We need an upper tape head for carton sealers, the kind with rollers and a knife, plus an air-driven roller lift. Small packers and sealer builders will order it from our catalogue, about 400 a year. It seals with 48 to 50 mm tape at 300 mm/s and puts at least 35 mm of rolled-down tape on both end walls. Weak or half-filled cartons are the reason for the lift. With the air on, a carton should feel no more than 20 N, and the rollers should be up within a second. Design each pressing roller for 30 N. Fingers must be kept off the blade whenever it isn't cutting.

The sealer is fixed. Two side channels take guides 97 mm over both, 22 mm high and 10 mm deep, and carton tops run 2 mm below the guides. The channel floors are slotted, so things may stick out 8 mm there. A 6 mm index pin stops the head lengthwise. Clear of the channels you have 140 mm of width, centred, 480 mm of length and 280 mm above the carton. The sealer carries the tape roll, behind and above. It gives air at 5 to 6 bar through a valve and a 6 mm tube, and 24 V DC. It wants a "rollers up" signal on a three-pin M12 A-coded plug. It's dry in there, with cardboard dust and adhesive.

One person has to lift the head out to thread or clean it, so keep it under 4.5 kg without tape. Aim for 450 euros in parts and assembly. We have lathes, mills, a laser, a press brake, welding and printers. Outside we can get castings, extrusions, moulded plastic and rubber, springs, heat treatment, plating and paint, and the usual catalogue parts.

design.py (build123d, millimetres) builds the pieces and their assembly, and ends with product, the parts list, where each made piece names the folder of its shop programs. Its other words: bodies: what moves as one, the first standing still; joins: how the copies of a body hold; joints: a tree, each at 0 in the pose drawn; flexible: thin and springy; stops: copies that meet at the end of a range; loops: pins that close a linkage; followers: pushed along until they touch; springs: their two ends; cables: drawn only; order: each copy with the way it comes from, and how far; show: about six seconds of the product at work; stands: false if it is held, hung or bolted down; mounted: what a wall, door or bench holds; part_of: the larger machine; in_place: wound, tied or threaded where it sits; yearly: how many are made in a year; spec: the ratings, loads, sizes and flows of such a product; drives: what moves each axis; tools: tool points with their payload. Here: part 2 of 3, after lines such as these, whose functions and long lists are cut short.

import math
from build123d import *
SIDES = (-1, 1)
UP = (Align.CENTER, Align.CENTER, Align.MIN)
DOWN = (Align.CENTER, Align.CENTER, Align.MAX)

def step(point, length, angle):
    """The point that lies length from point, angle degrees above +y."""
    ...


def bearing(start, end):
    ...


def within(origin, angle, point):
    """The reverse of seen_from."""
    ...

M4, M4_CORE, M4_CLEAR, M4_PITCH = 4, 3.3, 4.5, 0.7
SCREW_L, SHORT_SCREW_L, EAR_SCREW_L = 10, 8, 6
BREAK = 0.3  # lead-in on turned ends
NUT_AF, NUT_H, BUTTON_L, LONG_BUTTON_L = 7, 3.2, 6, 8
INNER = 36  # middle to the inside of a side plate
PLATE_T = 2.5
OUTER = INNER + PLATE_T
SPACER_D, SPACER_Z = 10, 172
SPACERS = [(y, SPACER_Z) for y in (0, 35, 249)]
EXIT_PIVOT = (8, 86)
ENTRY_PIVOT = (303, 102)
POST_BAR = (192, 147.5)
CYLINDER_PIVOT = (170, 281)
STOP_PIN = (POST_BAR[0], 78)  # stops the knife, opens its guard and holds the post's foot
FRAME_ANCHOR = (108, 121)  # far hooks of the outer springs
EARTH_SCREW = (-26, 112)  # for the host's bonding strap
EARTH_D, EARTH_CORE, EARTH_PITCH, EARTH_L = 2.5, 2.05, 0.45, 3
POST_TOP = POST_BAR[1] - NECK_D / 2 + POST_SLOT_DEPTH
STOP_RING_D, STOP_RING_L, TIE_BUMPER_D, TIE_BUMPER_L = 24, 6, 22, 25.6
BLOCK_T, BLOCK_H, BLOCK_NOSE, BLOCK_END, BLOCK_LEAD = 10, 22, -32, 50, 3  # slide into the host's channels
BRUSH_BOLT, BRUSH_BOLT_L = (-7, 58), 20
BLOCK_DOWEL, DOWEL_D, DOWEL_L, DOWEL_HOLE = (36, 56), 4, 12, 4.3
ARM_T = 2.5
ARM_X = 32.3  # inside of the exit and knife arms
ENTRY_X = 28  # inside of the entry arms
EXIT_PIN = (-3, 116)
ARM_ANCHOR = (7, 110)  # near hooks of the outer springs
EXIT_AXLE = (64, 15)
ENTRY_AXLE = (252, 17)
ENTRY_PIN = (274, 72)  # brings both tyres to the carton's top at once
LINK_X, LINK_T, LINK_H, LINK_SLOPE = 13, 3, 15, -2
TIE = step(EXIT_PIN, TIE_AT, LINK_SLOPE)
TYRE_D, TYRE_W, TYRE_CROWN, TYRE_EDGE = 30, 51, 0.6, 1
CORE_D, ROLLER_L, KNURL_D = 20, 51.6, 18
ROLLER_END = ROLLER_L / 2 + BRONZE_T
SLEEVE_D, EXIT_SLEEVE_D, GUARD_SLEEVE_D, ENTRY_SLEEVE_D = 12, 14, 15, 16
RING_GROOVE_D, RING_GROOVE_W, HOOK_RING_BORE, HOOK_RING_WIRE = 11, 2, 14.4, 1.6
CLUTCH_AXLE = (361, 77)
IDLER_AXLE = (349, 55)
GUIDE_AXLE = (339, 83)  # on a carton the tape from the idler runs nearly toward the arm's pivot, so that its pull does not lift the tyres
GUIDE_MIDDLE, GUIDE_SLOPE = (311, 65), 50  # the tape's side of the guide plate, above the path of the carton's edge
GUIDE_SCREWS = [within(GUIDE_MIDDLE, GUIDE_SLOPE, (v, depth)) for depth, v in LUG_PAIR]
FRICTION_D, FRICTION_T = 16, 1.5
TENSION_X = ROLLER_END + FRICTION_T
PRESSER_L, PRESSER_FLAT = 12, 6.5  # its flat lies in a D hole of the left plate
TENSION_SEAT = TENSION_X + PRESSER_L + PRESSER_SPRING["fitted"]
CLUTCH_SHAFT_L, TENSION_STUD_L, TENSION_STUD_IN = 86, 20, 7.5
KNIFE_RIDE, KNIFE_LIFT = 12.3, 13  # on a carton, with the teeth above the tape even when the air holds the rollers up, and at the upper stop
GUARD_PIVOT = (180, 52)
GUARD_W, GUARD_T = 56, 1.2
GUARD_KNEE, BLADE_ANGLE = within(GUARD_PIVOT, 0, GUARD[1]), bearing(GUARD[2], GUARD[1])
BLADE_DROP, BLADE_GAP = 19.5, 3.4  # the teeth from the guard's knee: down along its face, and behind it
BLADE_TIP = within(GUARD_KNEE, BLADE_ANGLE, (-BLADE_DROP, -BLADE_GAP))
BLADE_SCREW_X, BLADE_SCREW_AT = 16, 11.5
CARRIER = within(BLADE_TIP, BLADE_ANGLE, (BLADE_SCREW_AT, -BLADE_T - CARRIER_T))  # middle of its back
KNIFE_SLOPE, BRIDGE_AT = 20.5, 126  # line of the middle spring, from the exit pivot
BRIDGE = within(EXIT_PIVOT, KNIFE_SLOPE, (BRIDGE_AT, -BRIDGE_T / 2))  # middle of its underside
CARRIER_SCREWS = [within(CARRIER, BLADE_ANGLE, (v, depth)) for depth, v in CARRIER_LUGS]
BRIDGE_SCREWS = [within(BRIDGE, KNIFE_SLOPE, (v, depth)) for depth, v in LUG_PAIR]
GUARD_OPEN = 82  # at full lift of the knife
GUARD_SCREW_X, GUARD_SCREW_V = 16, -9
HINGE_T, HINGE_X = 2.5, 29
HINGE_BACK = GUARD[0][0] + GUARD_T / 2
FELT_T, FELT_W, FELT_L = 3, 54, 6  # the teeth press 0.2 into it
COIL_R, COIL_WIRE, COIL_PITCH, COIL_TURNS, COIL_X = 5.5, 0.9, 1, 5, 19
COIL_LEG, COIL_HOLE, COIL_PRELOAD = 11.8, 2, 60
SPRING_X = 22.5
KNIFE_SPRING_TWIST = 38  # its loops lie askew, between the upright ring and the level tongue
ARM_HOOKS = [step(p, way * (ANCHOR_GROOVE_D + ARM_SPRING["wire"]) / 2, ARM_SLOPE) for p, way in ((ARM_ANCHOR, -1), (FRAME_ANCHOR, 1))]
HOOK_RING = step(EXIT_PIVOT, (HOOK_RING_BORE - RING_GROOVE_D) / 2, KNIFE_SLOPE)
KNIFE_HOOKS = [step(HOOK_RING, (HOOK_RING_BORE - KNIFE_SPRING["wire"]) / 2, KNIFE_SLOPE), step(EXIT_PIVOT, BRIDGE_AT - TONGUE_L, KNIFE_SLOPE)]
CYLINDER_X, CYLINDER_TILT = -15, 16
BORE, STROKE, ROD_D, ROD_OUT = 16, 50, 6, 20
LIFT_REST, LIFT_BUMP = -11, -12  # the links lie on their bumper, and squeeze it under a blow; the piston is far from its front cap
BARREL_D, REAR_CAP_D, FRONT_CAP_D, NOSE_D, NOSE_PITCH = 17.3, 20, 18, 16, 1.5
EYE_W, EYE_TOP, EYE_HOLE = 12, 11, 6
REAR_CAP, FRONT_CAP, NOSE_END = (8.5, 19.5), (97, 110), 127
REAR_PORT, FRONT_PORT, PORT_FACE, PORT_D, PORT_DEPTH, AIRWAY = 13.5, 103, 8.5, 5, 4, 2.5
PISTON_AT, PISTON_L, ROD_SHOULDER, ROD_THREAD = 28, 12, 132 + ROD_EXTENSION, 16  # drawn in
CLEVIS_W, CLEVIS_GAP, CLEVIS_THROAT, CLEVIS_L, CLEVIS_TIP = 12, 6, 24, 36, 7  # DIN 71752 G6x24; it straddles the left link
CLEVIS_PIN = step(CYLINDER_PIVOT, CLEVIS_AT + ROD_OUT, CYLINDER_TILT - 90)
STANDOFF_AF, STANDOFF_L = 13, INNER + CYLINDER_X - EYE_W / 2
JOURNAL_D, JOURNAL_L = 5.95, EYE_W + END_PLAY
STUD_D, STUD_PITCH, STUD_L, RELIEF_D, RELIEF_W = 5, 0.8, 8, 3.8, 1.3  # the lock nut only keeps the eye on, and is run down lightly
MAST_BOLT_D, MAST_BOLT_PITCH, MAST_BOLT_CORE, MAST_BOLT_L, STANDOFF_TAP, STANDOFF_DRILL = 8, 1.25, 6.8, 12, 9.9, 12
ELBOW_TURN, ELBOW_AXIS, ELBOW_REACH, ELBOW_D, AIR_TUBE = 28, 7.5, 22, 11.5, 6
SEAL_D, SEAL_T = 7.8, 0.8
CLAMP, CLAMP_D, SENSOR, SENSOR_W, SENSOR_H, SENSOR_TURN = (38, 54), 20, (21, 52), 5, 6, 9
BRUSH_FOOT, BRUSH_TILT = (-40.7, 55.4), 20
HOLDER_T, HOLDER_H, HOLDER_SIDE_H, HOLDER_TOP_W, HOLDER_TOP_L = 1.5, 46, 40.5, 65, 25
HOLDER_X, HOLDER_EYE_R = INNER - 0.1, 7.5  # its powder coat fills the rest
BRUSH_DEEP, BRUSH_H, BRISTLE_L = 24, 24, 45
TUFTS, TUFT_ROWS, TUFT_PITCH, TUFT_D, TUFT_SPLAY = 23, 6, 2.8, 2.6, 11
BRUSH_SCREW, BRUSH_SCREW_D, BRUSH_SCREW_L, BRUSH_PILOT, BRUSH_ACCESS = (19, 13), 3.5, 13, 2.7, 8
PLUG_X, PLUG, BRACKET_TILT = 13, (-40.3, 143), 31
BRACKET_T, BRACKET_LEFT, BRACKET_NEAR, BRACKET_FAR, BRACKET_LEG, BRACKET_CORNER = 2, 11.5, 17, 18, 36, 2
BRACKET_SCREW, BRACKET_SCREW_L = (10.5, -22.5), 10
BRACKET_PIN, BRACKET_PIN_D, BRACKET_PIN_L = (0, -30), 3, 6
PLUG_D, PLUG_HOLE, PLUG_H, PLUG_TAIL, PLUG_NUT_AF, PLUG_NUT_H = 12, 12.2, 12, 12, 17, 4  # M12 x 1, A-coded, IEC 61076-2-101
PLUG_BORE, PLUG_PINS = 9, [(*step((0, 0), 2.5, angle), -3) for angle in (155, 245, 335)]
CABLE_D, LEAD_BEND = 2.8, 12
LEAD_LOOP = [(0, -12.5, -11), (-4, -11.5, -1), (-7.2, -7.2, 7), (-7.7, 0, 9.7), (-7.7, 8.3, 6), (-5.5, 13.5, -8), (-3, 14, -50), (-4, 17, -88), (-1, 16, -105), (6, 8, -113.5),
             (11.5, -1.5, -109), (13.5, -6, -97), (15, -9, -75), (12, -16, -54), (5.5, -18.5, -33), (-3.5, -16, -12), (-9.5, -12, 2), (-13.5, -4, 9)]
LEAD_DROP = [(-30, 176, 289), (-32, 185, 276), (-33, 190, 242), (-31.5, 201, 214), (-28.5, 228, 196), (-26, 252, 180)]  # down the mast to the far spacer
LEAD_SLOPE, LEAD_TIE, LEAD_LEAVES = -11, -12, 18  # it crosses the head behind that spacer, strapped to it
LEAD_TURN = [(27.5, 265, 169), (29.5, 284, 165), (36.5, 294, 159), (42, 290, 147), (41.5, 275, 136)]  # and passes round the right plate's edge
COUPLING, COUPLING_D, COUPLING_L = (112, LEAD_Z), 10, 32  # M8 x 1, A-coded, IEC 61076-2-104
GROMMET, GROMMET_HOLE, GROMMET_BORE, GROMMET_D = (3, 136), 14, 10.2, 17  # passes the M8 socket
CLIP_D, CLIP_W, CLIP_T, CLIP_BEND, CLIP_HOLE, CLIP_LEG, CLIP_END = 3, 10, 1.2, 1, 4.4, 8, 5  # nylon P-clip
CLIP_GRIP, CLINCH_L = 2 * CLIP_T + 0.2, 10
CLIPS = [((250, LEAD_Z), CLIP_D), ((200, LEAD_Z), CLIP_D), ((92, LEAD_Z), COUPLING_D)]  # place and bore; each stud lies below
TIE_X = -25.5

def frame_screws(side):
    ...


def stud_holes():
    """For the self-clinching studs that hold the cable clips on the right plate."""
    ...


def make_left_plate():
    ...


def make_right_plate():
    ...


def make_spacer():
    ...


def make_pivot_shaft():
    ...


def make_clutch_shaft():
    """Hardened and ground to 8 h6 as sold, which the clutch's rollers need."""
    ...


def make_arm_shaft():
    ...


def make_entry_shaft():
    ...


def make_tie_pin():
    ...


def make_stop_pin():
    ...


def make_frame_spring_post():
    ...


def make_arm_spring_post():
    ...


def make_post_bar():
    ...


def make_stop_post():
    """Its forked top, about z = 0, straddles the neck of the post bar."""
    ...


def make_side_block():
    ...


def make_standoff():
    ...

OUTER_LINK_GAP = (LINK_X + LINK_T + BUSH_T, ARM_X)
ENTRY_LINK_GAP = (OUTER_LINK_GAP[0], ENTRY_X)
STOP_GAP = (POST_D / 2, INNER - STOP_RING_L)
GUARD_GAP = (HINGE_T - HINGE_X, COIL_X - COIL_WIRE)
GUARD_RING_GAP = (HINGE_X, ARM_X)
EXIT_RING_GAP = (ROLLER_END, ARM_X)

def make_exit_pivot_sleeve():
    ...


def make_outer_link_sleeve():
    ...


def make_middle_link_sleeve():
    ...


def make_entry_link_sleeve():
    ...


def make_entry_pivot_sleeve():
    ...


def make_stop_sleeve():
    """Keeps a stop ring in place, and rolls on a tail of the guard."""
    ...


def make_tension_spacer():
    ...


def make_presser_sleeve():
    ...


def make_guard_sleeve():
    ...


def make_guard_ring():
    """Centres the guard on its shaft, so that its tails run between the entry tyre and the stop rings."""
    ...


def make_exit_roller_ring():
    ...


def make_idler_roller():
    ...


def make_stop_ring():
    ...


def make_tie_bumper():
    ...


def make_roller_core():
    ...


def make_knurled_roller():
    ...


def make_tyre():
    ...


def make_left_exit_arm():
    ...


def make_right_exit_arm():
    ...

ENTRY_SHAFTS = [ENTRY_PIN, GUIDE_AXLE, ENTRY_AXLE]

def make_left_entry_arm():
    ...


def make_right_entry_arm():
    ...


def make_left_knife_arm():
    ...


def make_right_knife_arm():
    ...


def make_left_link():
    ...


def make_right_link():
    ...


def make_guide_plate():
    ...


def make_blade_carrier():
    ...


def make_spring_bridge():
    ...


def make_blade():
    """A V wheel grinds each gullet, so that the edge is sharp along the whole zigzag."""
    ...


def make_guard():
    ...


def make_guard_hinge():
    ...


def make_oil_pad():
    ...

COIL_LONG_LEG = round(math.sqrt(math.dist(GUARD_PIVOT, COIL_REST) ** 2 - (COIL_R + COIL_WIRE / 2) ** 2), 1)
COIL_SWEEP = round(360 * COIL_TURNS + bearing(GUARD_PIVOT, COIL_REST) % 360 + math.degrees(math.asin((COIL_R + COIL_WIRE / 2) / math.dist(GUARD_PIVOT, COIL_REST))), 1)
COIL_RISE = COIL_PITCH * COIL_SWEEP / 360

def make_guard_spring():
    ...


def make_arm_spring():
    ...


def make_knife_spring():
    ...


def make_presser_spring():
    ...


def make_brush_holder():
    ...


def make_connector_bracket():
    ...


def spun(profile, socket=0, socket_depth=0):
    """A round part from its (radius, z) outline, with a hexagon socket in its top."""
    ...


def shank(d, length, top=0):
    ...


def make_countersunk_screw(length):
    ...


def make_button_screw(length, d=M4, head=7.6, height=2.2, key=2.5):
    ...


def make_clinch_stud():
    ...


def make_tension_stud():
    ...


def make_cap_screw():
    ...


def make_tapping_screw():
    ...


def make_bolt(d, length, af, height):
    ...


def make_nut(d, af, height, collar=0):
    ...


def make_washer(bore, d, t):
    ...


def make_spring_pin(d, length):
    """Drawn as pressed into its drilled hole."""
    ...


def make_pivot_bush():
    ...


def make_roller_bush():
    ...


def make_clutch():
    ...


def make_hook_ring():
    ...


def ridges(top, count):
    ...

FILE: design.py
def make_cylinder():
    barrel, rear, front = BARREL_D / 2, REAR_CAP_D / 2, FRONT_CAP_D / 2
    bottom = PISTON_AT + PISTON_L + STROKE
    with BuildPart() as body:
        add(spun([(0, EYE_TOP), *ridges(EYE_TOP, 11), (NOSE_D / 2, -REAR_CAP[0]), (rear - 0.5, -REAR_CAP[0]), (rear, -REAR_CAP[0] - 0.5), (rear, 1 - REAR_CAP[1]),
                  (barrel - 0.6, -REAR_CAP[1]), (barrel, -REAR_CAP[1] - 1), (barrel, 2 - FRONT_CAP[0]), (barrel - 0.6, 1 - FRONT_CAP[0]), (front, -FRONT_CAP[0]), (front, -FRONT_CAP[1]),
                  (NOSE_D / 2 - 0.8, -FRONT_CAP[1]), *ridges(-FRONT_CAP[1] - 2, 10), (NOSE_D / 2 - 0.8, -NOSE_END), (0, -NOSE_END)]))
        with Locations(*[(side * EYE_W, 0, -REAR_CAP[0]) for side in SIDES]):
            Box(EYE_W, REAR_CAP_D, 3 * EYE_TOP, align=UP, mode=Mode.SUBTRACT)  # the eye's flats
        Cylinder(EYE_HOLE / 2, REAR_CAP_D, rotation=(0, 90, 0), mode=Mode.SUBTRACT)
        add(spun([(0, -REAR_PORT + 2), (3, -REAR_PORT + 2), (3, -PISTON_AT), (BORE / 2, -PISTON_AT), (BORE / 2, -bottom), (4, -bottom), (4, -FRONT_PORT - 2),
                  (ROD_D / 2 + 0.025, -FRONT_PORT - 2), (ROD_D / 2 + 0.025, -NOSE_END), (0, -NOSE_END)]), mode=Mode.SUBTRACT)
        with Locations(*[Location((0, -PORT_FACE, -port), (90, 0, 0)) for port in (REAR_PORT, FRONT_PORT)]):
            Box(EYE_W, 11, 3, align=UP, mode=Mode.SUBTRACT)
            Cylinder(PORT_D / 2, PORT_DEPTH, align=DOWN, mode=Mode.SUBTRACT)
            Cylinder(AIRWAY / 2, PORT_FACE, align=DOWN, mode=Mode.SUBTRACT)
        with Locations(Location((-6.5, -5.5, -REAR_PORT), (90, 0, 0))):
            Cylinder(1.5, 5, align=UP, mode=Mode.SUBTRACT)  # cushioning screw
        with Locations(*[(side * (EYE_W + REAR_CAP_D) / 4, 0, -REAR_CAP[0]) for side in SIDES]):
            Box(2.5, 7, 2, align=DOWN, mode=Mode.SUBTRACT)  # pockets in the cap's shoulders
        with Locations(Location((0, -PORT_FACE, -REAR_PORT), (90, 0, 0))):
            Cylinder(SEAL_D / 2, 0.2, align=DOWN, mode=Mode.SUBTRACT)  # the open port's sealing face
    return body.part


def make_piston_rod():
    rod, piston, tip = ROD_D / 2, BORE / 2 - 0.025, ROD_SHOULDER + ROD_THREAD
    with BuildPart() as part:
        add(spun([(0, -PISTON_AT), (piston, -PISTON_AT), (piston, -PISTON_AT - PISTON_L), (rod, -PISTON_AT - PISTON_L), (rod, 0.6 - tip), (rod - 0.6, -tip), (0, -tip)]))
        with Locations(*[(side * (rod + 0.5), 0, 2 - ROD_SHOULDER) for side in SIDES]):
            Box(2, ROD_D, 4, mode=Mode.SUBTRACT)  # spanner flats
    return part.part


def make_clevis():
    with BuildPart() as clevis:
        with Locations((0, 0, -CLEVIS_TIP)):
            Box(CLEVIS_W, CLEVIS_W, CLEVIS_TIP + CLEVIS_THROAT + 4, align=UP)
            chamfer(clevis.edges().filter_by(Axis.X).group_by(Axis.Z)[0], 3)
            Cylinder(5, CLEVIS_TIP + CLEVIS_L, align=UP)
            Cylinder(ROD_D / 2, CLEVIS_TIP + CLEVIS_L, align=UP, mode=Mode.SUBTRACT)
            Box(CLEVIS_GAP, CLEVIS_W, CLEVIS_TIP + CLEVIS_THROAT, align=UP, mode=Mode.SUBTRACT)
        Cylinder(ROD_D / 2, CLEVIS_W, rotation=(0, 90, 0), mode=Mode.SUBTRACT)
    return clevis.part


def make_clevis_pin():
    r, groove = ROD_D / 2 - 0.025, -CLEVIS_W - 0.1
    return spun([(0, 1.5), (4.5, 1.5), (4.5, 0), (r, 0), (r, groove), (2, groove), (2, groove - 0.75), (r, groove - 0.75), (r, groove - 1.4), (r - BREAK, groove - 1.7), (0, groove - 1.7)])


def make_e_clip():
    with BuildPart() as clip:
        with BuildSketch():
            Circle(4.5)
            Circle(2, mode=Mode.SUBTRACT)
            Polygon((0, -1.65), (1.2, -1.65), (5, -2.6), (5, 2.6), (1.2, 1.65), (0, 1.65), align=None, mode=Mode.SUBTRACT)
        extrude(amount=0.7)
    return clip.part


def make_elbow_stud():
    """Its sealing ring lies on z = 0."""
    with BuildPart() as stud:
        add(spun([(0, 13), (3, 13), (3.5, 12.5), (3.5, 11.5), (2.5, 11.5), (2.5, 2.5), (4, 2.5), (4, SEAL_T), *shank(PORT_D, PORT_DEPTH - 0.5, SEAL_T)], 2.5, 2))
        with Locations((0, 0, -PORT_DEPTH)):
            Cylinder(AIRWAY / 2, PORT_DEPTH + ELBOW_AXIS + 1.5, align=UP, mode=Mode.SUBTRACT)
        with Locations(Location((0, 0, ELBOW_AXIS), (-90, 0, 0))):
            Cylinder(AIRWAY / 2 - 0.1, 3, align=UP, mode=Mode.SUBTRACT)
    return stud.part


def make_elbow_body():
    r = ELBOW_D / 2
    with BuildPart() as body:
        with Locations((0, 0, 2.5)):
            Cylinder(4.7, 9, align=UP)
        with Locations(Location((0, 0, ELBOW_AXIS), (-90, 0, 0))):
            add(spun([(0, 0), (3.4, 0), (3.4, 6), (r, 8.5), (r, ELBOW_REACH - 2), (r - 0.8, ELBOW_REACH - 2), (r - 0.8, ELBOW_REACH), (0, ELBOW_REACH)]))
            add(spun([(0, 0), (AIRWAY / 2, 0), (AIRWAY / 2, 9), (AIR_TUBE / 2, 9), (AIR_TUBE / 2, ELBOW_REACH - 4), (4, ELBOW_REACH - 4), (4, ELBOW_REACH), (0, ELBOW_REACH)]), mode=Mode.SUBTRACT)
        Cylinder(2.5, 30, mode=Mode.SUBTRACT)
    return body.part


def make_elbow_collar():
    with BuildPart() as collar:
        with BuildSketch(Plane.XZ.offset(-ELBOW_REACH - 1.5)):
            with Locations((0, ELBOW_AXIS)):
                Ellipse(6.3, 5.2)
        extrude(amount=-1.6)
        fillet(collar.edges().filter_by(GeomType.ELLIPSE), 0.5)
        with Locations(Location((0, ELBOW_REACH - 4, ELBOW_AXIS), (-90, 0, 0))):
            Cylinder(4, 6, align=UP)
            Cylinder(AIR_TUBE / 2, 8, align=UP, mode=Mode.SUBTRACT)
    return collar.part


def make_sensor_clamp():
    """A band with a slot for the sensor in front and a screw lug on the right."""
    top, length = -CLAMP[0], CLAMP[1] - CLAMP[0]
    with BuildPart() as clamp:
        with Locations((0, 0, top)):
            Cylinder(CLAMP_D / 2, length, align=DOWN)
        with Locations((0, -BARREL_D / 2 - 3, top + 3)):
            Box(SENSOR_W + 3, SENSOR_H + 2, length + 6, align=DOWN)
        with Locations((11.5, -3, top - 2)):
            Box(7.5, 10, 9, align=DOWN)
        fillet(clamp.edges().filter_by(Axis.Y).group_by(Axis.X)[-1], 2)
        Cylinder(BARREL_D / 2, 2 * CLAMP[1] + 10, mode=Mode.SUBTRACT)
        with Locations((0, -(BARREL_D + SENSOR_H) / 2 + 1, -SENSOR[0])):
            Box(SENSOR_W, SENSOR_H + 2, SENSOR[1] - SENSOR[0], align=DOWN, mode=Mode.SUBTRACT)
        with Locations(Location((11.8, -8, top - 6.5), (90, 0, 0))):
            Cylinder(2.6, 4, mode=Mode.SUBTRACT)
            Cylinder(2.2, 3, align=DOWN)  # clamping screw
        with Locations(Location((0, -BARREL_D / 2 - 7, top + 0.5), (90, 0, 0))):
            Cylinder(2, 1, mode=Mode.SUBTRACT)
    return clamp.part


def make_sensor():
    with BuildPart() as sensor:
        with Locations((0, -(BARREL_D + SENSOR_H) / 2, -SENSOR[0])):
            Box(SENSOR_W, SENSOR_H, SENSOR[1] - SENSOR[0], align=DOWN)
        chamfer(sensor.edges().filter_by(Axis.Z), 0.6)
        with BuildSketch(Plane.XZ.offset(BARREL_D / 2 + SENSOR_H)):
            with Locations((0, -SENSOR[0] - 7)):
                RegularPolygon(1.1, 6)  # set screw
        extrude(amount=-1.5, mode=Mode.SUBTRACT)
    return sensor.part


def make_plug_shell():
    r = PLUG_D / 2
    return spun([(PLUG_BORE / 2, PLUG_H - 0.3), (PLUG_BORE / 2 + 0.3, PLUG_H), (r - 0.4, PLUG_H), (r, PLUG_H - 0.4), (r, -BRACKET_T), (8, -BRACKET_T), (8, -BRACKET_T - 2.5),
                 (r, -BRACKET_T - 2.5), (r, -7), (PLUG_BORE / 2, -7)])


def make_plug_insert():
    with BuildPart() as insert:
        add(spun([(0, 3), (4.2, 3), (4.2, PLUG_H - 1), (PLUG_BORE / 2, PLUG_H - 1), (PLUG_BORE / 2, -7), (PLUG_D / 2, -7), (PLUG_D / 2, 2 - PLUG_TAIL), (3, -PLUG_TAIL), (0, -PLUG_TAIL)]))
        with Locations(Location((0, 0, 3), (0, 0, 20))):
            with Locations((3.9, 0)):
                Box(1, 1.2, PLUG_H - 4, align=UP)  # coding key
        with Locations(*PLUG_PINS):
            Cylinder(0.5, 6, mode=Mode.SUBTRACT, align=UP)
    return insert.part


def make_plug_pin():
    return spun([(0, 0), (0.5, 0), (0.5, 12.6), (0.25, 13), (0, 13)])


def make_brush():
    """A plastic back with tufts that fan outward and are trimmed round at both ends of the field."""
    half, middle = HOLDER_X - HOLDER_T, HOLDER_T + BRUSH_DEEP / 2
    with BuildPart() as brush:
        with Locations((0, middle, 0)):
            Box(2 * half, BRUSH_DEEP, BRUSH_H, align=UP)
        chamfer(brush.edges().filter_by(Axis.Z), HOLDER_T)
        with Locations(*[Location((side * half, *BRUSH_SCREW), (0, side * 90, 0)) for side in SIDES]):
            Hole(BRUSH_PILOT / 2, BRUSH_SCREW_L)
        tufts = []
        for row in range(TUFT_ROWS):
            for k in range(TUFTS - row % 2):
                u, v = k - (TUFTS - row % 2 - 1) / 2, row - (TUFT_ROWS - 1) / 2
                out = u / (TUFTS // 2)
                root = Location((u * TUFT_PITCH, middle + v * TUFT_PITCH * 1.15, 0.5), (v * 1.2, -out * TUFT_SPLAY, 0))
                length = BRISTLE_L * (1 - 0.36 * abs(out) ** 6) - (k * 5 + row * 3) % 4 * 0.6
                tufts.append(root * Solid.make_cone(TUFT_D / 2, TUFT_D / 2 + 0.25, length, Plane.YX))
        add(tufts)
    return brush.part


def make_grommet():
    """Sits in a side plate that lies from z = 0 to its thickness."""
    bore, seat, rim = GROMMET_BORE / 2, GROMMET_HOLE / 2, GROMMET_D / 2
    return spun([(bore, -1), (rim, -1), (rim, 0), (seat, 0), (seat, PLATE_T), (rim, PLATE_T), (rim, PLATE_T + 1), (bore, PLATE_T + 1)])


def coupling_half(mouth):
    """A moulded M8 cable connector behind z = 0, with its mating end."""
    r, tail = COUPLING_D / 2, -COUPLING_L
    return spun([*mouth, (r - 0.5, 0), (r, -0.5), (r, -8), (r - 1, -8), (r - 1, -9), (r, -9.5), (r, tail + 6), (2.5, tail), (0, tail)])


def make_lead_plug():
    return coupling_half([(0, 6), (3.5, 6), (4, 5.5), (4, 0)])


def make_lead_socket():
    return coupling_half([(0, -6.5), (4, -6.5), (4, 0)])


def make_cable_clip(d):
    """The cable runs along Y over the origin; the stud is toward +X."""
    lift, reach = d / 2 + CLIP_T, d / 2 + CLIP_LEG
    loop, bend, upper, end = lift - CLIP_T / 2, CLIP_BEND + CLIP_T / 2, CLIP_GRIP - CLIP_T / 2, reach + CLIP_END
    fall = math.degrees(math.asin((lift - upper - bend) / (loop + bend)))
    knee = (loop + bend) * math.cos(math.radians(fall))
    with BuildPart() as clip:
        with BuildLine(Plane.XZ) as path:
            Line((end, CLIP_T / 2), (0, CLIP_T / 2))
            CenterArc((0, lift), loop, -90, -270 - fall)
            CenterArc((knee, upper + bend), bend, 180 - fall, 90 + fall)
            Line((knee, upper), (end, upper))
        with BuildSketch(Plane(origin=(end, 0, CLIP_T / 2), x_dir=(0, 1, 0), z_dir=(-1, 0, 0))):
            Rectangle(CLIP_W, CLIP_T)
        sweep(path=path.line)
        with Locations((reach, 0)):
            Hole(CLIP_HOLE / 2)
        fillet(clip.edges().filter_by(Axis.Z).group_by(Axis.X)[-1], 0.4 * CLIP_W)
    return clip.part


def make_cable_tie(r):
    with BuildPart() as tie:
        with BuildSketch():
            Circle(r + 1)
            with Locations((0, r + 2.3)):
                RectangleRounded(5, 3.6, 0.8)
            Circle(r, mode=Mode.SUBTRACT)
        extrude(amount=1.25, both=True)
    return tie.part


# ---------------------------------------------------------------- places
def across(x, point, side=1, angle=0):
    """Puts a piece's origin at x and point, with its Z pointing to that side."""
    return Location(Plane((x, *point), x_dir=(0, *step((0, 0), 1, angle)), z_dir=(side, 0, 0)))


def beside(inner, t, side, point=(0, 0), angle=0):
    """For a left or right plate whose inside lies inner from the middle."""
    return across(inner if side > 0 else -inner - t, point, 1, angle)


def filling(gap, point, side=1):
    return across(side * sum(gap) / 2, point)


def leaning(x, point, angle):
    """Keeps a piece's X across the head and raises its Y by angle."""
    return Location((x, *point), (angle, 0, 0))


def hooked(x, hooks, twist=0):
    return leaning(x, hooks[0], bearing(*hooks) - 90) * Rotation(0, 0, 90 + twist)


def at(place, x, y, z):
    return list((place * Location((x, y, z))).position)


def way(place, x, y, z):
    return list(Vector(at(place, x, y, z)) - place.position)


CYLINDER = leaning(CYLINDER_X, CYLINDER_PIVOT, CYLINDER_TILT)
CLEVIS = leaning(CYLINDER_X, CLEVIS_PIN, CYLINDER_TILT)
ELBOW = CYLINDER * Location((0, -PORT_FACE, -FRONT_PORT), (90, 0, 0)) * Rotation(0, 0, ELBOW_TURN)
SENSING = CYLINDER * Rotation(0, 0, SENSOR_TURN)
BRUSH = leaning(0, BRUSH_FOOT, BRUSH_TILT)
BRACKET = leaning(PLUG_X, PLUG, BRACKET_TILT)
BLADE = leaning(0, BLADE_TIP, BLADE_ANGLE)
FELT = leaning(0, within(GUARD_KNEE, BLADE_ANGLE, (FELT_L / 2 - BLADE_DROP, -GUARD_T / 2)), BLADE_ANGLE + 180)
CLIP_PLACES = [across(OUTER, place, 1, -90) for place, _ in CLIPS]
COUPLED = leaning(OUTER + CLIP_T + COUPLING_D / 2, COUPLING, 90)  # the plug's place; its Z points forward
GUARD_SCREWS = [leaning(side * GUARD_SCREW_X, within(GUARD_PIVOT, 0, (HINGE_BACK - GUARD_T, GUARD_SCREW_V)), 90) for side in SIDES]
ROLLERS = [EXIT_AXLE, ENTRY_AXLE, GUIDE_AXLE, CLUTCH_AXLE]

# fasteners and bushes, by the plate that they sit in
SCREWS = {(name, side): [across(side * x, p, side) for p in points] for side in SIDES for name, x, points in (
    ("frame", OUTER, frame_screws(side)), ("exit", ARM_X + ARM_T, [EXIT_PIN, EXIT_AXLE]), ("entry", ENTRY_X + ARM_T, ENTRY_SHAFTS),
    ("knife", ARM_X + ARM_T, [GUARD_PIVOT]), ("link", LINK_X + LINK_T, [TIE]))}
SHORT_SCREWS = {(name, side): [across(side * x, p, side)] for name, x, p in (("frame", OUTER, FRAME_ANCHOR), ("exit", ARM_X + ARM_T, ARM_ANCHOR)) for side in SIDES}
EAR_SCREWS = {(name, side): [across(side * x, p, side) for p in points] for name, x, points in (
    ("entry", ENTRY_X + ARM_T, GUIDE_SCREWS), ("knife", ARM_X + ARM_T, CARRIER_SCREWS + BRIDGE_SCREWS)) for side in SIDES}
BUSHES = {(name, side): [across(side * x, p, side) for p in points] for name, x, points in (
    ("exit", ARM_X + ARM_T, [EXIT_PIVOT]), ("entry", ENTRY_X + ARM_T, [ENTRY_PIVOT]), ("knife", ARM_X + ARM_T, [ENTRY_PIVOT]),
    ("link", LINK_X + LINK_T, [EXIT_PIN, ENTRY_PIN])) for side in SIDES}

if __name__ == "__main__":
    spacer, pivot_shaft, arm_shaft, entry_shaft = make_spacer(), make_pivot_shaft(), make_arm_shaft(), make_entry_shaft()
    stop_sleeve, stop_ring, frame_post, arm_post = make_stop_sleeve(), make_stop_ring(), make_frame_spring_post(), make_arm_spring_post()
    block, dowel, core, tyre, knurled = make_side_block(), make_spring_pin(DOWEL_D, DOWEL_L), make_roller_core(), make_tyre(), make_knurled_roller()
    link_sleeve, middle_sleeve, entry_sleeve = make_outer_link_sleeve(), make_middle_link_sleeve(), make_entry_link_sleeve()
    exit_ring, arm_spring, friction, tapping = make_exit_roller_ring(), make_arm_spring(), make_washer(8.4, FRICTION_D, FRICTION_T), make_tapping_screw()
    screw, short_screw, ear_screw = (make_countersunk_screw(length) for length in (SCREW_L, SHORT_SCREW_L, EAR_SCREW_L))
    blade_screw, guard_screw, bolt = make_button_screw(BUTTON_L), make_button_screw(LONG_BUTTON_L), make_bolt(6, BRUSH_BOLT_L, 10, 4)
    nut, small_nut, bush, bronze = make_nut(6, 10, 5.2), make_nut(M4, NUT_AF, NUT_H), make_pivot_bush(), make_roller_bush()
    clip, stud, plug_pin, guard_ring = make_cable_clip(CLIP_D), make_clinch_stud(), make_plug_pin(), make_guard_ring()
    assembly = Compound(children=[
        beside(INNER, PLATE_T, -1) * make_left_plate(),  # Left plate-1
        beside(INNER, PLATE_T, 1) * make_right_plate(),  # Right plate-1
        *[across(-INNER, p) * spacer for p in SPACERS],  # Spacer
        *[across(-INNER, p) * pivot_shaft for p in (EXIT_PIVOT, ENTRY_PIVOT, IDLER_AXLE)],  # Pivot shaft
        across(0, IDLER_AXLE) * make_idler_roller(),  # Idler roller-1
        across(INNER, CLUTCH_AXLE, -1) * make_clutch_shaft(),  # Clutch shaft-1
        filling((TENSION_X, INNER), CLUTCH_AXLE) * make_tension_spacer(),  # Tension spacer-1
        *[across(s * ROLLER_END, CLUTCH_AXLE, s) * friction for s in SIDES],  # Friction washer
        across(-TENSION_X - PRESSER_L / 2, CLUTCH_AXLE) * make_presser_sleeve(),  # Presser sleeve-1
        across(-TENSION_SEAT, CLUTCH_AXLE) * make_presser_spring(),  # Presser spring-1
        across(INNER - CLUTCH_SHAFT_L + TENSION_STUD_IN - TENSION_STUD_L, CLUTCH_AXLE, -1) * make_tension_stud(),  # Tension stud-1
        across(-TENSION_SEAT, CLUTCH_AXLE, -1) * make_washer(4.3, 12, 1),  # Tension washer-1
        across(-TENSION_SEAT - 1, CLUTCH_AXLE, -1) * make_nut(M4, NUT_AF, NUT_H, 1.8),  # Tension nut-1
        across(-INNER, POST_BAR) * make_post_bar(),  # Post bar-1
        Location((0, POST_BAR[0], POST_TOP)) * make_stop_post(),  # Stop post-1
        across(-INNER, STOP_PIN) * make_stop_pin(),  # Stop pin-1
        *[filling(STOP_GAP, STOP_PIN, s) * stop_sleeve for s in SIDES],  # Stop sleeve
        *[across(s * INNER, STOP_PIN, -s) * stop_ring for s in SIDES],  # Stop ring
        *[across(s * INNER, FRAME_ANCHOR, -s) * frame_post for s in SIDES],  # Frame spring post
        across(0, EXIT_PIVOT) * make_exit_pivot_sleeve(),  # Exit pivot sleeve-1
        across(0, HOOK_RING) * make_hook_ring(),  # Hook ring-1
        across(0, ENTRY_PIVOT) * make_entry_pivot_sleeve(),  # Entry pivot sleeve-1
        beside(ARM_X, ARM_T, -1, EXIT_PIVOT) * make_left_exit_arm(),  # Left exit arm-1
        beside(ARM_X, ARM_T, 1, EXIT_PIVOT) * make_right_exit_arm(),  # Right exit arm-1
        *[across(-ARM_X, p) * arm_shaft for p in (EXIT_PIN, EXIT_AXLE, GUARD_PIVOT)],  # Arm shaft
        *[across(s * ARM_X, ARM_ANCHOR, -s) * arm_post for s in SIDES],  # Arm spring post
        *[filling(OUTER_LINK_GAP, EXIT_PIN, s) * link_sleeve for s in SIDES],  # Outer link sleeve
        *[across(0, p) * middle_sleeve for p in (EXIT_PIN, ENTRY_PIN)],  # Middle link sleeve
        *[filling(EXIT_RING_GAP, EXIT_AXLE, s) * exit_ring for s in SIDES],  # Exit roller ring
        beside(LINK_X, LINK_T, -1, EXIT_PIN, LINK_SLOPE) * make_left_link(),  # Left link-1
        beside(LINK_X, LINK_T, 1, EXIT_PIN, LINK_SLOPE) * make_right_link(),  # Right link-1
        across(-LINK_X, TIE) * make_tie_pin(),  # Tie pin-1
        across(-TIE_BUMPER_L / 2, TIE) * make_tie_bumper(),  # Tie bumper-1
        beside(ENTRY_X, ARM_T, -1, ENTRY_PIVOT) * make_left_entry_arm(),  # Left entry arm-1
        beside(ENTRY_X, ARM_T, 1, ENTRY_PIVOT) * make_right_entry_arm(),  # Right entry arm-1
        *[across(-ENTRY_X, p) * entry_shaft for p in ENTRY_SHAFTS],  # Entry shaft
        *[filling(ENTRY_LINK_GAP, ENTRY_PIN, s) * entry_sleeve for s in SIDES],  # Entry link sleeve
        leaning(0, GUIDE_MIDDLE, GUIDE_SLOPE) * make_guide_plate(),  # Guide plate-1
        *[across(0, p) * core for p in ROLLERS[:2]],  # Roller core
        *[across(0, p) * tyre for p in ROLLERS[:2]],  # Tyre
        *[across(0, p) * knurled for p in ROLLERS[2:]],  # Knurled roller
        *[across(s * ROLLER_L / 2, p, s) * bronze for p in ROLLERS for s in SIDES],  # Roller bush
        across(0, CLUTCH_AXLE) * make_clutch(),  # Clutch-1
        beside(ARM_X, ARM_T, -1, ENTRY_PIVOT) * make_left_knife_arm(),  # Left knife arm-1
        beside(ARM_X, ARM_T, 1, ENTRY_PIVOT) * make_right_knife_arm(),  # Right knife arm-1
        leaning(0, BRIDGE, KNIFE_SLOPE) * make_spring_bridge(),  # Spring bridge-1
        leaning(0, CARRIER, BLADE_ANGLE) * make_blade_carrier(),  # Blade carrier-1
        BLADE * Rotation(0, 180, 0) * make_blade(),  # Blade-1
        *[BLADE * Location((s * BLADE_SCREW_X, BLADE_SCREW_AT, 0)) * blade_screw for s in SIDES],  # Blade screw
        filling(GUARD_GAP, GUARD_PIVOT) * make_guard_sleeve(),  # Guard sleeve-1
        *[filling(GUARD_RING_GAP, GUARD_PIVOT, s) * guard_ring for s in SIDES],  # Guard ring
        across(COIL_X - COIL_WIRE / 2, GUARD_PIVOT) * make_guard_spring(),  # Guard spring-1
        across(0, GUARD_PIVOT) * make_guard_hinge(),  # Guard hinge-1
        across(0, GUARD_PIVOT) * make_guard(),  # Guard-1
        *[place * guard_screw for place in GUARD_SCREWS],  # Guard screw
        *[place * Location((0, 0, -GUARD_T - HINGE_T - NUT_H)) * small_nut for place in GUARD_SCREWS],  # Nut
        FELT * make_oil_pad(),  # Oil pad-1
        *[hooked(s * SPRING_X, ARM_HOOKS) * arm_spring for s in SIDES],  # Arm spring
        hooked(0, KNIFE_HOOKS, KNIFE_SPRING_TWIST) * make_knife_spring(),  # Knife spring-1
        *[place * screw for places in SCREWS.values() for place in places],  # Screw
        *[place * short_screw for places in SHORT_SCREWS.values() for place in places],  # Short screw
        *[place * ear_screw for places in EAR_SCREWS.values() for place in places],  # Ear screw
        *[place * bush for places in BUSHES.values() for place in places],  # Pivot bush
        across(-INNER, CYLINDER_PIVOT) * make_standoff(),  # Standoff-1
        across(-OUTER, CYLINDER_PIVOT, -1) * make_washer(8.4, 15, 1.6),  # Mast washer-1
        across(-OUTER - 1.6, CYLINDER_PIVOT, -1) * make_bolt(MAST_BOLT_D, MAST_BOLT_L, 13, 5.3),  # Mast bolt-1
        across(STANDOFF_L + JOURNAL_L - INNER, CYLINDER_PIVOT) * make_washer(5.3, 10, 1),  # Eye washer-1
        across(STANDOFF_L + JOURNAL_L - INNER + 1, CYLINDER_PIVOT) * make_nut(STUD_D, 8, 4.7, 1.5),  # Lock nut-1

        across(TIE_X, CYLINDER_PIVOT) * make_cable_tie(STANDOFF_AF / math.sqrt(3)),  # Cable tie-1
        across(LEAD_TIE, SPACERS[-1], 1, LEAD_SLOPE - 125) * make_cable_tie(SPACER_D / 2),  # Spacer tie-1
        CYLINDER * make_cylinder(),  # Cylinder-1
        CYLINDER * Location((0, 0, -ROD_OUT)) * make_piston_rod(),  # Piston rod-1
        CLEVIS * Location((0, 0, CLEVIS_L)) * make_nut(ROD_D, 10, 3),  # Rod nut-1
        CLEVIS * make_clevis(),  # Clevis-1
        across(CYLINDER_X + CLEVIS_W / 2, CLEVIS_PIN) * make_clevis_pin(),  # Clevis pin-1
        across(CYLINDER_X - CLEVIS_W / 2 - 0.125, CLEVIS_PIN, -1, 90) * make_e_clip(),  # Clevis clip-1
        ELBOW * make_washer(PORT_D + 0.1, SEAL_D, SEAL_T),  # Elbow seal-1
        ELBOW * make_elbow_stud(),  # Elbow stud-1
        ELBOW * make_elbow_body(),  # Elbow body-1
        ELBOW * make_elbow_collar(),  # Elbow collar-1
        SENSING * make_sensor_clamp(),  # Sensor clamp-1
        SENSING * make_sensor(),  # Sensor-1
        *[beside(OUTER, BLOCK_T, s, BRUSH_BOLT) * block for s in SIDES],  # Side block
        *[across(s * (OUTER + BLOCK_T), BLOCK_DOWEL, -s) * dowel for s in SIDES],  # Dowel
        BRUSH * make_brush_holder(),  # Brush holder-1
        BRUSH * make_brush(),  # Brush-1
        *[across(s * HOLDER_X, within(BRUSH_FOOT, BRUSH_TILT, BRUSH_SCREW), s) * tapping for s in SIDES],  # Brush screw
        *[across(s * (HOLDER_X - HOLDER_T), BRUSH_BOLT, -s) * bolt for s in SIDES],  # Brush bolt
        *[across(s * (OUTER + BLOCK_T), BRUSH_BOLT, s, 15) * nut for s in SIDES],  # Brush nut
        BRACKET * make_connector_bracket(),  # Connector bracket-1
        across(OUTER + BRACKET_T, within(PLUG, BRACKET_TILT, BRACKET_SCREW)) * make_washer(4.3, 9, 0.8),  # Bracket washer-1
        across(OUTER + BRACKET_T + 0.8, within(PLUG, BRACKET_TILT, BRACKET_SCREW)) * make_cap_screw(),  # Bracket screw-1
        across(INNER, within(PLUG, BRACKET_TILT, BRACKET_SCREW), -1) * small_nut,  # Nut-3
        across(OUTER + BRACKET_T, within(PLUG, BRACKET_TILT, BRACKET_PIN), -1) * make_spring_pin(BRACKET_PIN_D, BRACKET_PIN_L),  # Bracket pin-1
        BRACKET * make_plug_shell(),  # Plug shell-1
        BRACKET * make_plug_insert(),  # Plug insert-1
        *[BRACKET * Location(p) * plug_pin for p in PLUG_PINS],  # Plug pin
        BRACKET * Rotation(0, 0, 30) * make_nut(PLUG_D, PLUG_NUT_AF, PLUG_NUT_H),  # Plug nut-1
        across(-OUTER, EARTH_SCREW, -1) * make_button_screw(EARTH_L, EARTH_D, 4.7, 1.4, 1.5),  # Earth screw-1
        across(INNER, GROMMET) * make_grommet(),  # Grommet-1
        COUPLED * make_lead_plug(),  # Lead plug-1
        COUPLED * Rotation(180, 0, 0) * make_lead_socket(),  # Lead socket-1
        *[place * clip for place in CLIP_PLACES[:-1]],  # Cable clip
        CLIP_PLACES[-1] * make_cable_clip(COUPLING_D),  # Socket clip-1
        *[across(INNER, p) * stud for p in stud_holes()],  # Clip stud
        *[across(OUTER + CLIP_GRIP, p, 1, 30) * small_nut for p in stud_holes()],  # Nut
    ])


def numbers(piece, *which):
    return [f"{piece}-{n}" for n in which]


def fitted(piece, table, name, side=0):
    """The copies of a fastener or bush that sit in one plate, or in both of that name."""
    keys = [key for key, places in table.items() for _ in places]
    return [f"{piece}-{n + 1}" for n, key in enumerate(keys) if key[0] == name and side in (0, key[1])]


def screws(name, side=0):
    return fitted("Screw", SCREWS, name, side) + fitted("Short screw", SHORT_SCREWS, name, side) + fitted("Ear screw", EAR_SCREWS, name, side)


def bushes(name, side=0):
    return fitted("Pivot bush", BUSHES, name, side)


def made(material, finish, *names):
    return {name: {"folder": name.lower().replace(" ", "_"), "material": material, "finish": finish} for name in names}


def thread(d, pitch, start, end, male=False):
    return {"male": male, "d": d, "pitch": pitch, "from": start, "to": end}


def put(copies, side=(1, 0, 0), travel=90):
    return {"put": [copies] if isinstance(copies, str) else copies, "from": list(side), "travel": travel}


def hinge(name, on, moves, point, **more):
    return {"name": name, "type": "hinge", "on": on, "moves": moves, "at": [0, *point], "axis": [1, 0, 0], **more}


LEFT, RIGHT, ABOVE, FORWARD = (-1, 0, 0), (1, 0, 0), (0, 0, 1), (0, -1, 0)
ROD_WAY = way(CYLINDER, 0, 0, 1)
SHEET, BAR = "steel DC01", "free-cutting steel 11SMnPb30"
AIR_CYLINDER = "ISO 6432 air cylinder, bore 16, stroke 50, rod extended 20, threaded eye, magnetic piston, 121 N at 6 bar"
PUSH_IN = "push-in banjo elbow M5 with one-way flow control, supply air, low flow, 6 mm tube, 10 bar"
M12_PLUG = "panel plug M12 A, 3 pins, rear mount, 60 V, 4 A, on a made-up lead"
ROD_CLEVIS = "rod clevis DIN 71752 G6x24 with pin"


def through_clip(place):
    return [("frame", at(place, 0, -end * CLIP_W / 2, CLIP_D / 2 + CLIP_T), FORWARD) for end in SIDES]


def tangent(before, point, after):
    """The way that an arc through three points runs at the middle one."""
    near, far = Vector(point) - Vector(before), Vector(after) - Vector(point)
    return near.normalized() * far.length + far.normalized() * near.length


def cable(route):
    points = [point for _, point, _ in route]
    through = [[body, list(point), list(Vector(heading or tangent(*points[k - 1:k + 2])).normalized())] for k, (body, point, heading) in enumerate(route)]
    return {"d": CABLE_D, "finish": "#c9bd98 plastic", "through": through}


def sensor_lead():
    """A slack loop along the cylinder, down the mast, across behind the far spacer and forward outside the right plate. It is laid in, and passes no closed hole."""
    behind = step(SPACERS[-1], (SPACER_D + CABLE_D) / 2, LEAD_SLOPE)
    return cable([
        ("cylinder", at(SENSING, 0, -(BARREL_D + SENSOR_H) / 2, -SENSOR[0]), ROD_WAY),
        *[("cylinder", at(CYLINDER, *point), None) for point in LEAD_LOOP],
        *[("frame", point, None) for point in LEAD_DROP],
        *[("frame", (x, *behind), RIGHT) for x in (LEAD_TIE, LEAD_LEAVES)],
        *[("frame", point, None) for point in LEAD_TURN],
        *[point for place in CLIP_PLACES[:-1] for point in through_clip(place)],
        ("frame", at(COUPLED, 0, 0, -COUPLING_L), FORWARD),
    ])


def plug_lead():
    """From the M8 socket in through the grommet to the M12 plug."""
    return cable([
        ("frame", at(COUPLED, 0, 0, COUPLING_L), FORWARD),
        ("frame", (OUTER + CABLE_D, *step(GROMMET, LEAD_BEND, 0)), FORWARD),
        ("frame", (INNER + PLATE_T / 2, *GROMMET), (-0.6, -0.8, 0)),
        ("frame", at(BRACKET, LEAD_BEND / 2, LEAD_BEND, -PLUG_TAIL - LEAD_BEND - 1), way(BRACKET, -1, -2, 0)),
        ("frame", at(BRACKET, 0, 0, -PLUG_TAIL), way(BRACKET, 0, 0, 1)),
    ])


def screwed(side, bars, fasteners):
    """Each bar is held against its plate until its countersunk screw has centred and clamped it."""
    return [move for bar, fastener in zip(bars, fasteners) for move in (put(bar, (-side, 0, 0), 10), put(fastener, (side, 0, 0), 15))]


def arm_group(name, side, *steps):
    """An arm with its bush and what is screwed to it."""
    hand = "left" if side < 0 else "right"
    return [{"group": f"{hand} {name} arm", "steps": [{"put": [f"{hand.title()} {name} arm-1"]}, put(bushes(name, side), (side, 0, 0), 10), *steps]}, put(f"@{hand} {name} arm")]


def bushed(name, first, n, side=RIGHT):
    """A roller with its two bushes."""
    return [{"group": name, "steps": [*first, put(f"Roller bush-{2 * n - 1}", LEFT, 15), put(f"Roller bush-{2 * n}", RIGHT, 15)]}, put(f"@{name}", side)]


def brush_side(n, side):
    """The screw into the brush's back, and the block whose bolt also clamps the brush holder."""
    return [put(f"Brush screw-{n}", side, 20), {"group": f"block {n}", "steps": [{"put": [f"Side block-{n}"]}, put(f"Dowel-{n}", side, 15)]}, put(f"@block {n}", side, 20),
            {"put": [f"Brush bolt-{n}"], "path": [[-24 * side[0], 0, 0], [0, 25, -40]]}, put(f"Brush nut-{n}", side, 15)]


def feeding(turn):
    """The rollers that the tape turns while the entry tyre rolls so many degrees."""
    return {"entry roller": -turn, "guide roller": turn * TYRE_D / KNURL_D, "idler roller": -turn * TYRE_D / SLEEVE_D, "clutch roller": turn * TYRE_D / KNURL_D}


FRAME_BARS = [*numbers("Spacer", 1, 2, 3), *numbers("Pivot shaft", 1, 2, 3), "Stop pin-1"]
POST_SCREW = screws("frame", -1)[frame_screws(-1).index(POST_BAR)]
KNIFE_EAR_SCREWS = fitted("Ear screw", EAR_SCREWS, "knife", -1)  # the left ones: two for the carrier, two for the bridge

product = {
    "name": "Case sealer tape head with pneumatic roller lift",
    "yearly": 400,
    "pieces": {
        **made("structural steel S355", "zinc steel", "Left plate"),  # cold-forming sheet S355MC; its mast takes the piston's blow
        **made(SHEET, "zinc steel", "Right plate", "Left entry arm", "Right entry arm", "Left knife arm", "Right knife arm",
               "Left link", "Right link", "Blade carrier", "Spring bridge", "Guard hinge"),
        **made(SHEET, "blackened steel", "Left exit arm", "Right exit arm"),
        **made(SHEET, "#e3c413 paint", "Guard"),
        **made(SHEET, "black paint", "Brush holder"),
        **made("stainless steel 304", "stainless steel", "Connector bracket", "Guide plate"),
        **made(BAR, "zinc steel", "Spacer", "Standoff", "Tie pin", "Stop pin"),
        **made("mild steel S235", "zinc steel", "Post bar", "Stop post"),
        **made(BAR, "blackened steel", "Frame spring post", "Arm spring post"),
        **made("stainless steel 303", "stainless steel", "Pivot shaft", "Arm shaft", "Entry shaft"),
        **made("hardened shaft steel", "steel", "Clutch shaft"),
        **made("tool steel O1", "blackened steel", "Blade"),
        **made("aluminium 6061-T6", "aluminium", "Side block", "Roller core"),
        **made("aluminium 6061-T6", "black anodised", "Knurled roller"),
        **made("acetal (POM)", "black plastic", "Exit pivot sleeve", "Outer link sleeve", "Middle link sleeve", "Entry link sleeve", "Entry pivot sleeve", "Stop sleeve",
               "Guard sleeve", "Guard ring", "Exit roller ring"),
        **made("acetal (POM)", "#d4602c plastic", "Idler roller", "Tension spacer", "Presser sleeve"),
        **made("rubber NBR", "#d4602c rubber", "Tyre"),
        **made("TPU", "black rubber", "Stop ring", "Tie bumper"),
        **made("felt", "white felt", "Oil pad"),
        **made("spring steel", "steel", "Arm spring", "Knife spring", "Presser spring"),
        "Guard spring": {"folder": "guard_spring", "material": "spring steel", "finish": "steel", "flexible": True},
        "Screw": {"bought": f"ISO10642 M4x{SCREW_L}"},
        "Short screw": {"bought": f"ISO10642 M4x{SHORT_SCREW_L}"},
        "Ear screw": {"bought": f"ISO10642 M4x{EAR_SCREW_L}"},
        "Tension stud": {"bought": f"ROD M4x{TENSION_STUD_L}"},
        "Tension washer": {"bought": "ISO7093 M4"},
        "Tension nut": {"bought": "ISO10511 M4"},
        "Friction washer": {"bought": f"fibre friction washer 8.4 x {FRICTION_D} x {FRICTION_T}", "material": "vulcanised fibre", "finish": "#8a3b2a plastic", "grams": 0.27},
        "Blade screw": {"bought": f"ISO7380 M4x{BUTTON_L}"},
        "Guard screw": {"bought": f"ISO7380 M4x{LONG_BUTTON_L}", "finish": "zinc steel"},
        "Earth screw": {"bought": f"ISO7380 M{EARTH_D}x{EARTH_L}"},
        "Clip stud": {"bought": f"STUD M4x{CLINCH_L}"},
        "Bracket screw": {"bought": f"ISO4762 M4x{BRACKET_SCREW_L}", "finish": "zinc steel"},
        "Nut": {"bought": "ISO4032 M4"},
        "Bracket washer": {"bought": "ISO7089 M4"},
        "Bracket pin": {"bought": f"slotted spring pin ISO 8752 {BRACKET_PIN_D} x {BRACKET_PIN_L}", "material": "spring steel", "finish": "dark steel", "grams": 0.2},
        "Brush screw": {"bought": f"TAPPING {BRUSH_SCREW_D}x{BRUSH_SCREW_L}"},
        "Brush bolt": {"bought": f"ISO4017 M6x{BRUSH_BOLT_L}"},
        "Brush nut": {"bought": "ISO4032 M6"},
        "Dowel": {"bought": f"slotted spring pin ISO 8752 {DOWEL_D} x {DOWEL_L}", "material": "spring steel", "finish": "dark steel", "grams": 0.7},
        "Mast bolt": {"bought": f"ISO4017 M8x{MAST_BOLT_L}"},
        "Mast washer": {"bought": "small washer ISO 7092, 8.4 x 15 x 1.6", "material": "steel", "finish": "zinc steel", "grams": 1.5},
        "Eye washer": {"bought": "ISO7089 M5"},
        "Lock nut": {"bought": "ISO7040 M5"},
        "Rod nut": {"bought": "ISO4035 M6"},
        "Clevis clip": {"bought": "DIN6799 4"},
        "Pivot bush": {"bought": "flanged plain bush 8 x 10 x 4, flange 15, plastic", "material": "filled pa6 with solid lubricant", "finish": "dark grey plastic", "grams": 0.3},
        "Roller bush": {"bought": "flanged sintered bush 8 x 12 x 8, flange 16 x 2", "material": "sintered bronze SINT-A50, oil-soaked", "finish": "bronze", "grams": 4.5},
        "Clutch": {"bought": "drawn cup roller clutch HF0812, 8 x 12 x 12, 3 N m", "material": "bearing steel", "finish": "steel", "grams": 3.5},
        "Hook ring": {"bought": f"welded wire ring {HOOK_RING_BORE} x {HOOK_RING_WIRE}", "material": "stainless steel", "finish": "steel", "grams": 0.8},
        "Cylinder": {"bought": AIR_CYLINDER, "material": "stainless steel 304 and aluminium", "finish": "stainless steel", "grams": 80,
                     "threads": [thread(PORT_D, 0.8, [0, -PORT_FACE, -port], [0, PORT_DEPTH - PORT_FACE, -port]) for port in (REAR_PORT, FRONT_PORT)]},
        "Piston rod": {"bought": AIR_CYLINDER, "material": "stainless steel", "finish": "dark steel", "grams": 37,
                       "threads": [thread(ROD_D, 1, [0, 0, -ROD_SHOULDER], [0, 0, -ROD_SHOULDER - ROD_THREAD], True)]},
        "Clevis": {"bought": ROD_CLEVIS, "material": "steel", "finish": "zinc steel", "grams": 22, "threads": [thread(ROD_D, 1, [0, 0, CLEVIS_L], [0, 0, CLEVIS_THROAT])]},
        "Clevis pin": {"bought": "grooved clevis pin 6 x 14", "material": "steel", "finish": "zinc steel", "grams": 3.6},
        "Elbow stud": {"bought": PUSH_IN, "material": "brass", "finish": "nickel", "grams": 2.5, "threads": [thread(PORT_D, 0.8, [0, 0, SEAL_T], [0, 0, 0.5 - PORT_DEPTH], True)]},
        "Elbow seal": {"bought": "sealing ring for M5, 5.1 x 7.8 x 0.8, nylon", "material": "pa6", "finish": "grey plastic", "grams": 0.025},
        "Elbow body": {"bought": PUSH_IN, "material": "pbt", "finish": "#6b7073 plastic", "grams": 3},
        "Elbow collar": {"bought": PUSH_IN, "material": "pom", "finish": "#2a6fc2 plastic", "grams": 0.3},
        "Sensor clamp": {"bought": "sensor clamp for a 16 mm round cylinder", "material": "pom", "finish": "black plastic", "grams": 4},
        "Sensor": {"bought": "magnetic cylinder sensor, PNP, 24 V 100 mA, with its lead", "material": "pa6", "finish": "black plastic", "grams": 2.5},
        "Lead plug": {"bought": "moulded cable plug M8 A, 3 pins, 60 V, 3 A", "material": "tpu and brass", "finish": "black plastic", "grams": 4, "threads": [thread(8, 1, [0, 0, 0], [0, 0, 6], True)]},
        "Lead socket": {"bought": "moulded cable socket M8 A, 3 pins, 60 V, 3 A", "material": "tpu and brass", "finish": "black plastic", "grams": 4, "threads": [thread(8, 1, [0, 0, 0], [0, 0, -6.5])]},
        "Plug shell": {"bought": M12_PLUG, "material": "brass, nickel plated", "finish": "nickel", "grams": 9, "threads": [thread(PLUG_D, 1, [0, 0, -1], [0, 0, PLUG_H], True)]},
        "Plug insert": {"bought": M12_PLUG, "material": "pa66", "finish": "black plastic", "grams": 2},
        "Plug pin": {"bought": M12_PLUG, "material": "brass, gold plated", "finish": "gold", "grams": 0.08},
        "Plug nut": {"bought": "panel nut M12 x 1, 17 across flats", "material": "brass, nickel plated", "finish": "nickel", "grams": 4.5, "threads": [thread(PLUG_D, 1, [0, 0, 0], [0, 0, PLUG_NUT_H])]},
        "Brush": {"bought": f"lath brush {BRUSH_DEEP} wide, cut to length, PVC back, nylon bristles {BRISTLE_L} long", "material": "pvc and pa6", "finish": "black plastic", "grams": 66},
        "Grommet": {"bought": f"rubber grommet for a {GROMMET_HOLE} mm hole, 2.5 mm panel", "material": "rubber", "finish": "black rubber", "grams": 0.5, "flexible": True},
        "Socket clip": {"bought": f"nylon P-clip {COUPLING_D} mm, 10 wide, M4, black", "material": "pa6", "finish": "black plastic", "grams": 0.8, "flexible": True},
        "Cable clip": {"bought": "nylon P-clip 3 mm, 10 wide, M4, black", "material": "pa6", "finish": "black plastic", "grams": 0.5, "flexible": True},
        **{name: {"bought": "cable tie 2.5 x 100, nylon, 80 N", "material": "pa66", "finish": "natural white nylon", "grams": 0.2, "flexible": True} for name in ("Cable tie", "Spacer tie")},
    },
    "bodies": {
        "frame": ["Left plate-1"],
        "exit arm": ["Left exit arm-1", "Right exit arm-1", *numbers("Arm shaft", 1, 2), *numbers("Arm spring post", 1, 2), *numbers("Outer link sleeve", 1, 2), "Middle link sleeve-1",
                     *numbers("Exit roller ring", 1, 2), *screws("exit"), *bushes("exit")],
        "links": ["Left link-1", "Right link-1", "Tie pin-1", "Tie bumper-1", *screws("link"), *bushes("link")],
        "entry arm": ["Left entry arm-1", "Right entry arm-1", *numbers("Entry shaft", 1, 2, 3), *numbers("Entry link sleeve", 1, 2), "Middle link sleeve-2", "Guide plate-1",
                      *screws("entry"), *bushes("entry")],
        "exit roller": ["Roller core-1", "Tyre-1", *numbers("Roller bush", 1, 2)],
        "entry roller": ["Roller core-2", "Tyre-2", *numbers("Roller bush", 3, 4)],
        "guide roller": ["Knurled roller-1", *numbers("Roller bush", 5, 6)],
        "clutch roller": ["Knurled roller-2", "Clutch-1", *numbers("Roller bush", 7, 8)],
        "idler roller": ["Idler roller-1"],
        "knife": ["Left knife arm-1", "Right knife arm-1", "Arm shaft-3", "Spring bridge-1", "Blade carrier-1", "Blade-1", *numbers("Blade screw", 1, 2), "Guard sleeve-1", "Guard spring-1",
                  *numbers("Guard ring", 1, 2), *screws("knife"), *bushes("knife")],
        "guard": ["Guard hinge-1", "Guard-1", "Oil pad-1", *numbers("Guard screw", 1, 2), *numbers("Nut", 1, 2)],
        "cylinder": ["Cylinder-1", "Elbow seal-1", "Elbow stud-1", "Elbow body-1", "Elbow collar-1", "Sensor clamp-1", "Sensor-1"],
        "piston rod": ["Piston rod-1", "Rod nut-1", "Clevis-1", "Clevis pin-1", "Clevis clip-1"],
    },
    "joins": [
        *[[bush, f"{hand} {name}-1", "press"] for key, name in (("exit", "exit arm"), ("entry", "entry arm"), ("knife", "knife arm"), ("link", "link"))
          for side, hand in zip(SIDES, ("Left", "Right")) for bush in bushes(key, side)],
        *[[f"Roller bush-{2 * n + k}", body, "press"] for n, body in enumerate(numbers("Roller core", 1, 2) + numbers("Knurled roller", 1, 2)) for k in (1, 2)],
        ["Clutch-1", "Knurled roller-2", "press"],  # its seat closes the bushes beside it a little; they are sized with a pin after pressing
        *[[f"Tyre-{n}", f"Roller core-{n}", "overmould"] for n in (1, 2)],
        *[[f"Dowel-{n}", f"Side block-{n}", "press"] for n in (1, 2)],
        ["Bracket pin-1", "Right plate-1", "press"],
        *[[stud, "Right plate-1", "press"] for stud in numbers("Clip stud", 1, 2, 3)],
        ["Stop post-1", "Post bar-1", "weld"],  # TIG fillets under the neck
        ["Plug insert-1", "Plug shell-1", "press"],  # the plug comes assembled
        *[[pin, "Plug insert-1", "press"] for pin in numbers("Plug pin", 1, 2, 3)],
        ["Oil pad-1", "Guard-1", "glue"],
        ["Hook ring-1", "Exit pivot sleeve-1", "linked"],
        ["Sensor clamp-1", "Cylinder-1", "clamp"],
        ["Sensor-1", "Sensor clamp-1", "clamp"],
        ["Cable tie-1", "Standoff-1", "tie"],
        ["Spacer tie-1", "Spacer-3", "tie"],
        ["Lead socket-1", "Socket clip-1", "clamp"],
    ],
    "joints": [
        # The bumper and the cylinder's rear cap set the ranges of the four hinges in its loops.
        hinge("cylinder swing", "frame", "cylinder", CYLINDER_PIVOT, range=[-2.2, 3.3]),
        {"name": "lift", "type": "slide", "on": "cylinder", "moves": "piston rod", "at": at(CYLINDER, 0, 0, -NOSE_END), "axis": ROD_WAY, "range": [LIFT_BUMP, ROD_OUT]},
        hinge("entry swing", "frame", "entry arm", ENTRY_PIVOT, range=[-36.6, 24.9]),
        hinge("exit swing", "frame", "exit arm", EXIT_PIVOT, range=[-31.4, 35.9]),
        hinge("link pin", "exit arm", "links", EXIT_PIN, range=[-28.7, 29.2]),
        hinge("knife swing", "frame", "knife", ENTRY_PIVOT, range=[-KNIFE_LIFT, 0]),
        hinge("guard swing", "knife", "guard", GUARD_PIVOT, range=[-GUARD_OPEN, 0]),
        hinge("exit roller", "exit arm", "exit roller", EXIT_AXLE),
        hinge("entry roller", "entry arm", "entry roller", ENTRY_AXLE),
        hinge("guide roller", "entry arm", "guide roller", GUIDE_AXLE),
        # Its clutch lets it turn only in the positive sense, so that the roll cannot pull the tape back
        hinge("clutch roller", "frame", "clutch roller", CLUTCH_AXLE, holds_by=["Friction washer-1", "Roller bush-7"]),
        hinge("idler roller", "frame", "idler roller", IDLER_AXLE),
    ],
    "loops": [
        {"between": ["piston rod", "links"], "at": [CYLINDER_X, *CLEVIS_PIN], "axis": [1, 0, 0]},
        {"between": ["links", "entry arm"], "at": [0, *ENTRY_PIN], "axis": [1, 0, 0]},
    ],
    "followers": [{"joint": "guard swing", "between": ["Guard hinge-1", "Stop sleeve-1"], "toward": 1}],
    "stops": [
        {"joint": "lift", "at": LIFT_BUMP, "between": ["Tie bumper-1", "Stop post-1"]},  # squeezed 1.8 here, with 18 of the stroke still left
        {"joint": "lift", "at": ROD_OUT, "between": ["Piston rod-1", "Cylinder-1"]},
        {"joint": "knife swing", "at": 0, "between": ["Left knife arm-1", "Stop ring-1"]},
        {"joint": "knife swing", "at": -KNIFE_LIFT, "between": ["Left knife arm-1", "Stop ring-1"]},
    ],
    "springs": [
        *[{"copy": f"Arm spring-{n}", "from": ["exit arm", [s * SPRING_X, *ARM_HOOKS[0]]], "to": ["frame", [s * SPRING_X, *ARM_HOOKS[1]]]} for n, s in enumerate(SIDES, 1)],
        {"copy": "Knife spring-1", "from": ["frame", [0, *KNIFE_HOOKS[0]]], "to": ["knife", [0, *KNIFE_HOOKS[1]]]},
        {"copy": "Presser spring-1", "from": ["frame", [-TENSION_SEAT, *CLUTCH_AXLE]], "to": ["frame", [-TENSION_X - PRESSER_L, *CLUTCH_AXLE]]},
        {"copy": "Guard spring-1", "from": ["guard", [COIL_X, *within(GUARD_PIVOT, 0, (-COIL_LEG, -COIL_R))]],
         "to": ["knife", [COIL_X + COIL_RISE, *within(GUARD_PIVOT, COIL_SWEEP, (COIL_LONG_LEG, -COIL_R))]]},
    ],
    # The cylinder pulls 104 N at the host's 6 bar, and no more; springs and weight ask 62 N at most.
    "drives": [{"joint": "lift", "by": ["Cylinder-1", "Piston rod-1"], "rated": 104, "peak": 104, "speed": 300}],
    "tools": [{"on": f"Tyre-{n}", "at": [0, *step(axle, TYRE_D / 2, -90)], "payload_kg": 0} for n, axle in enumerate(ROLLERS[:2], 1)],
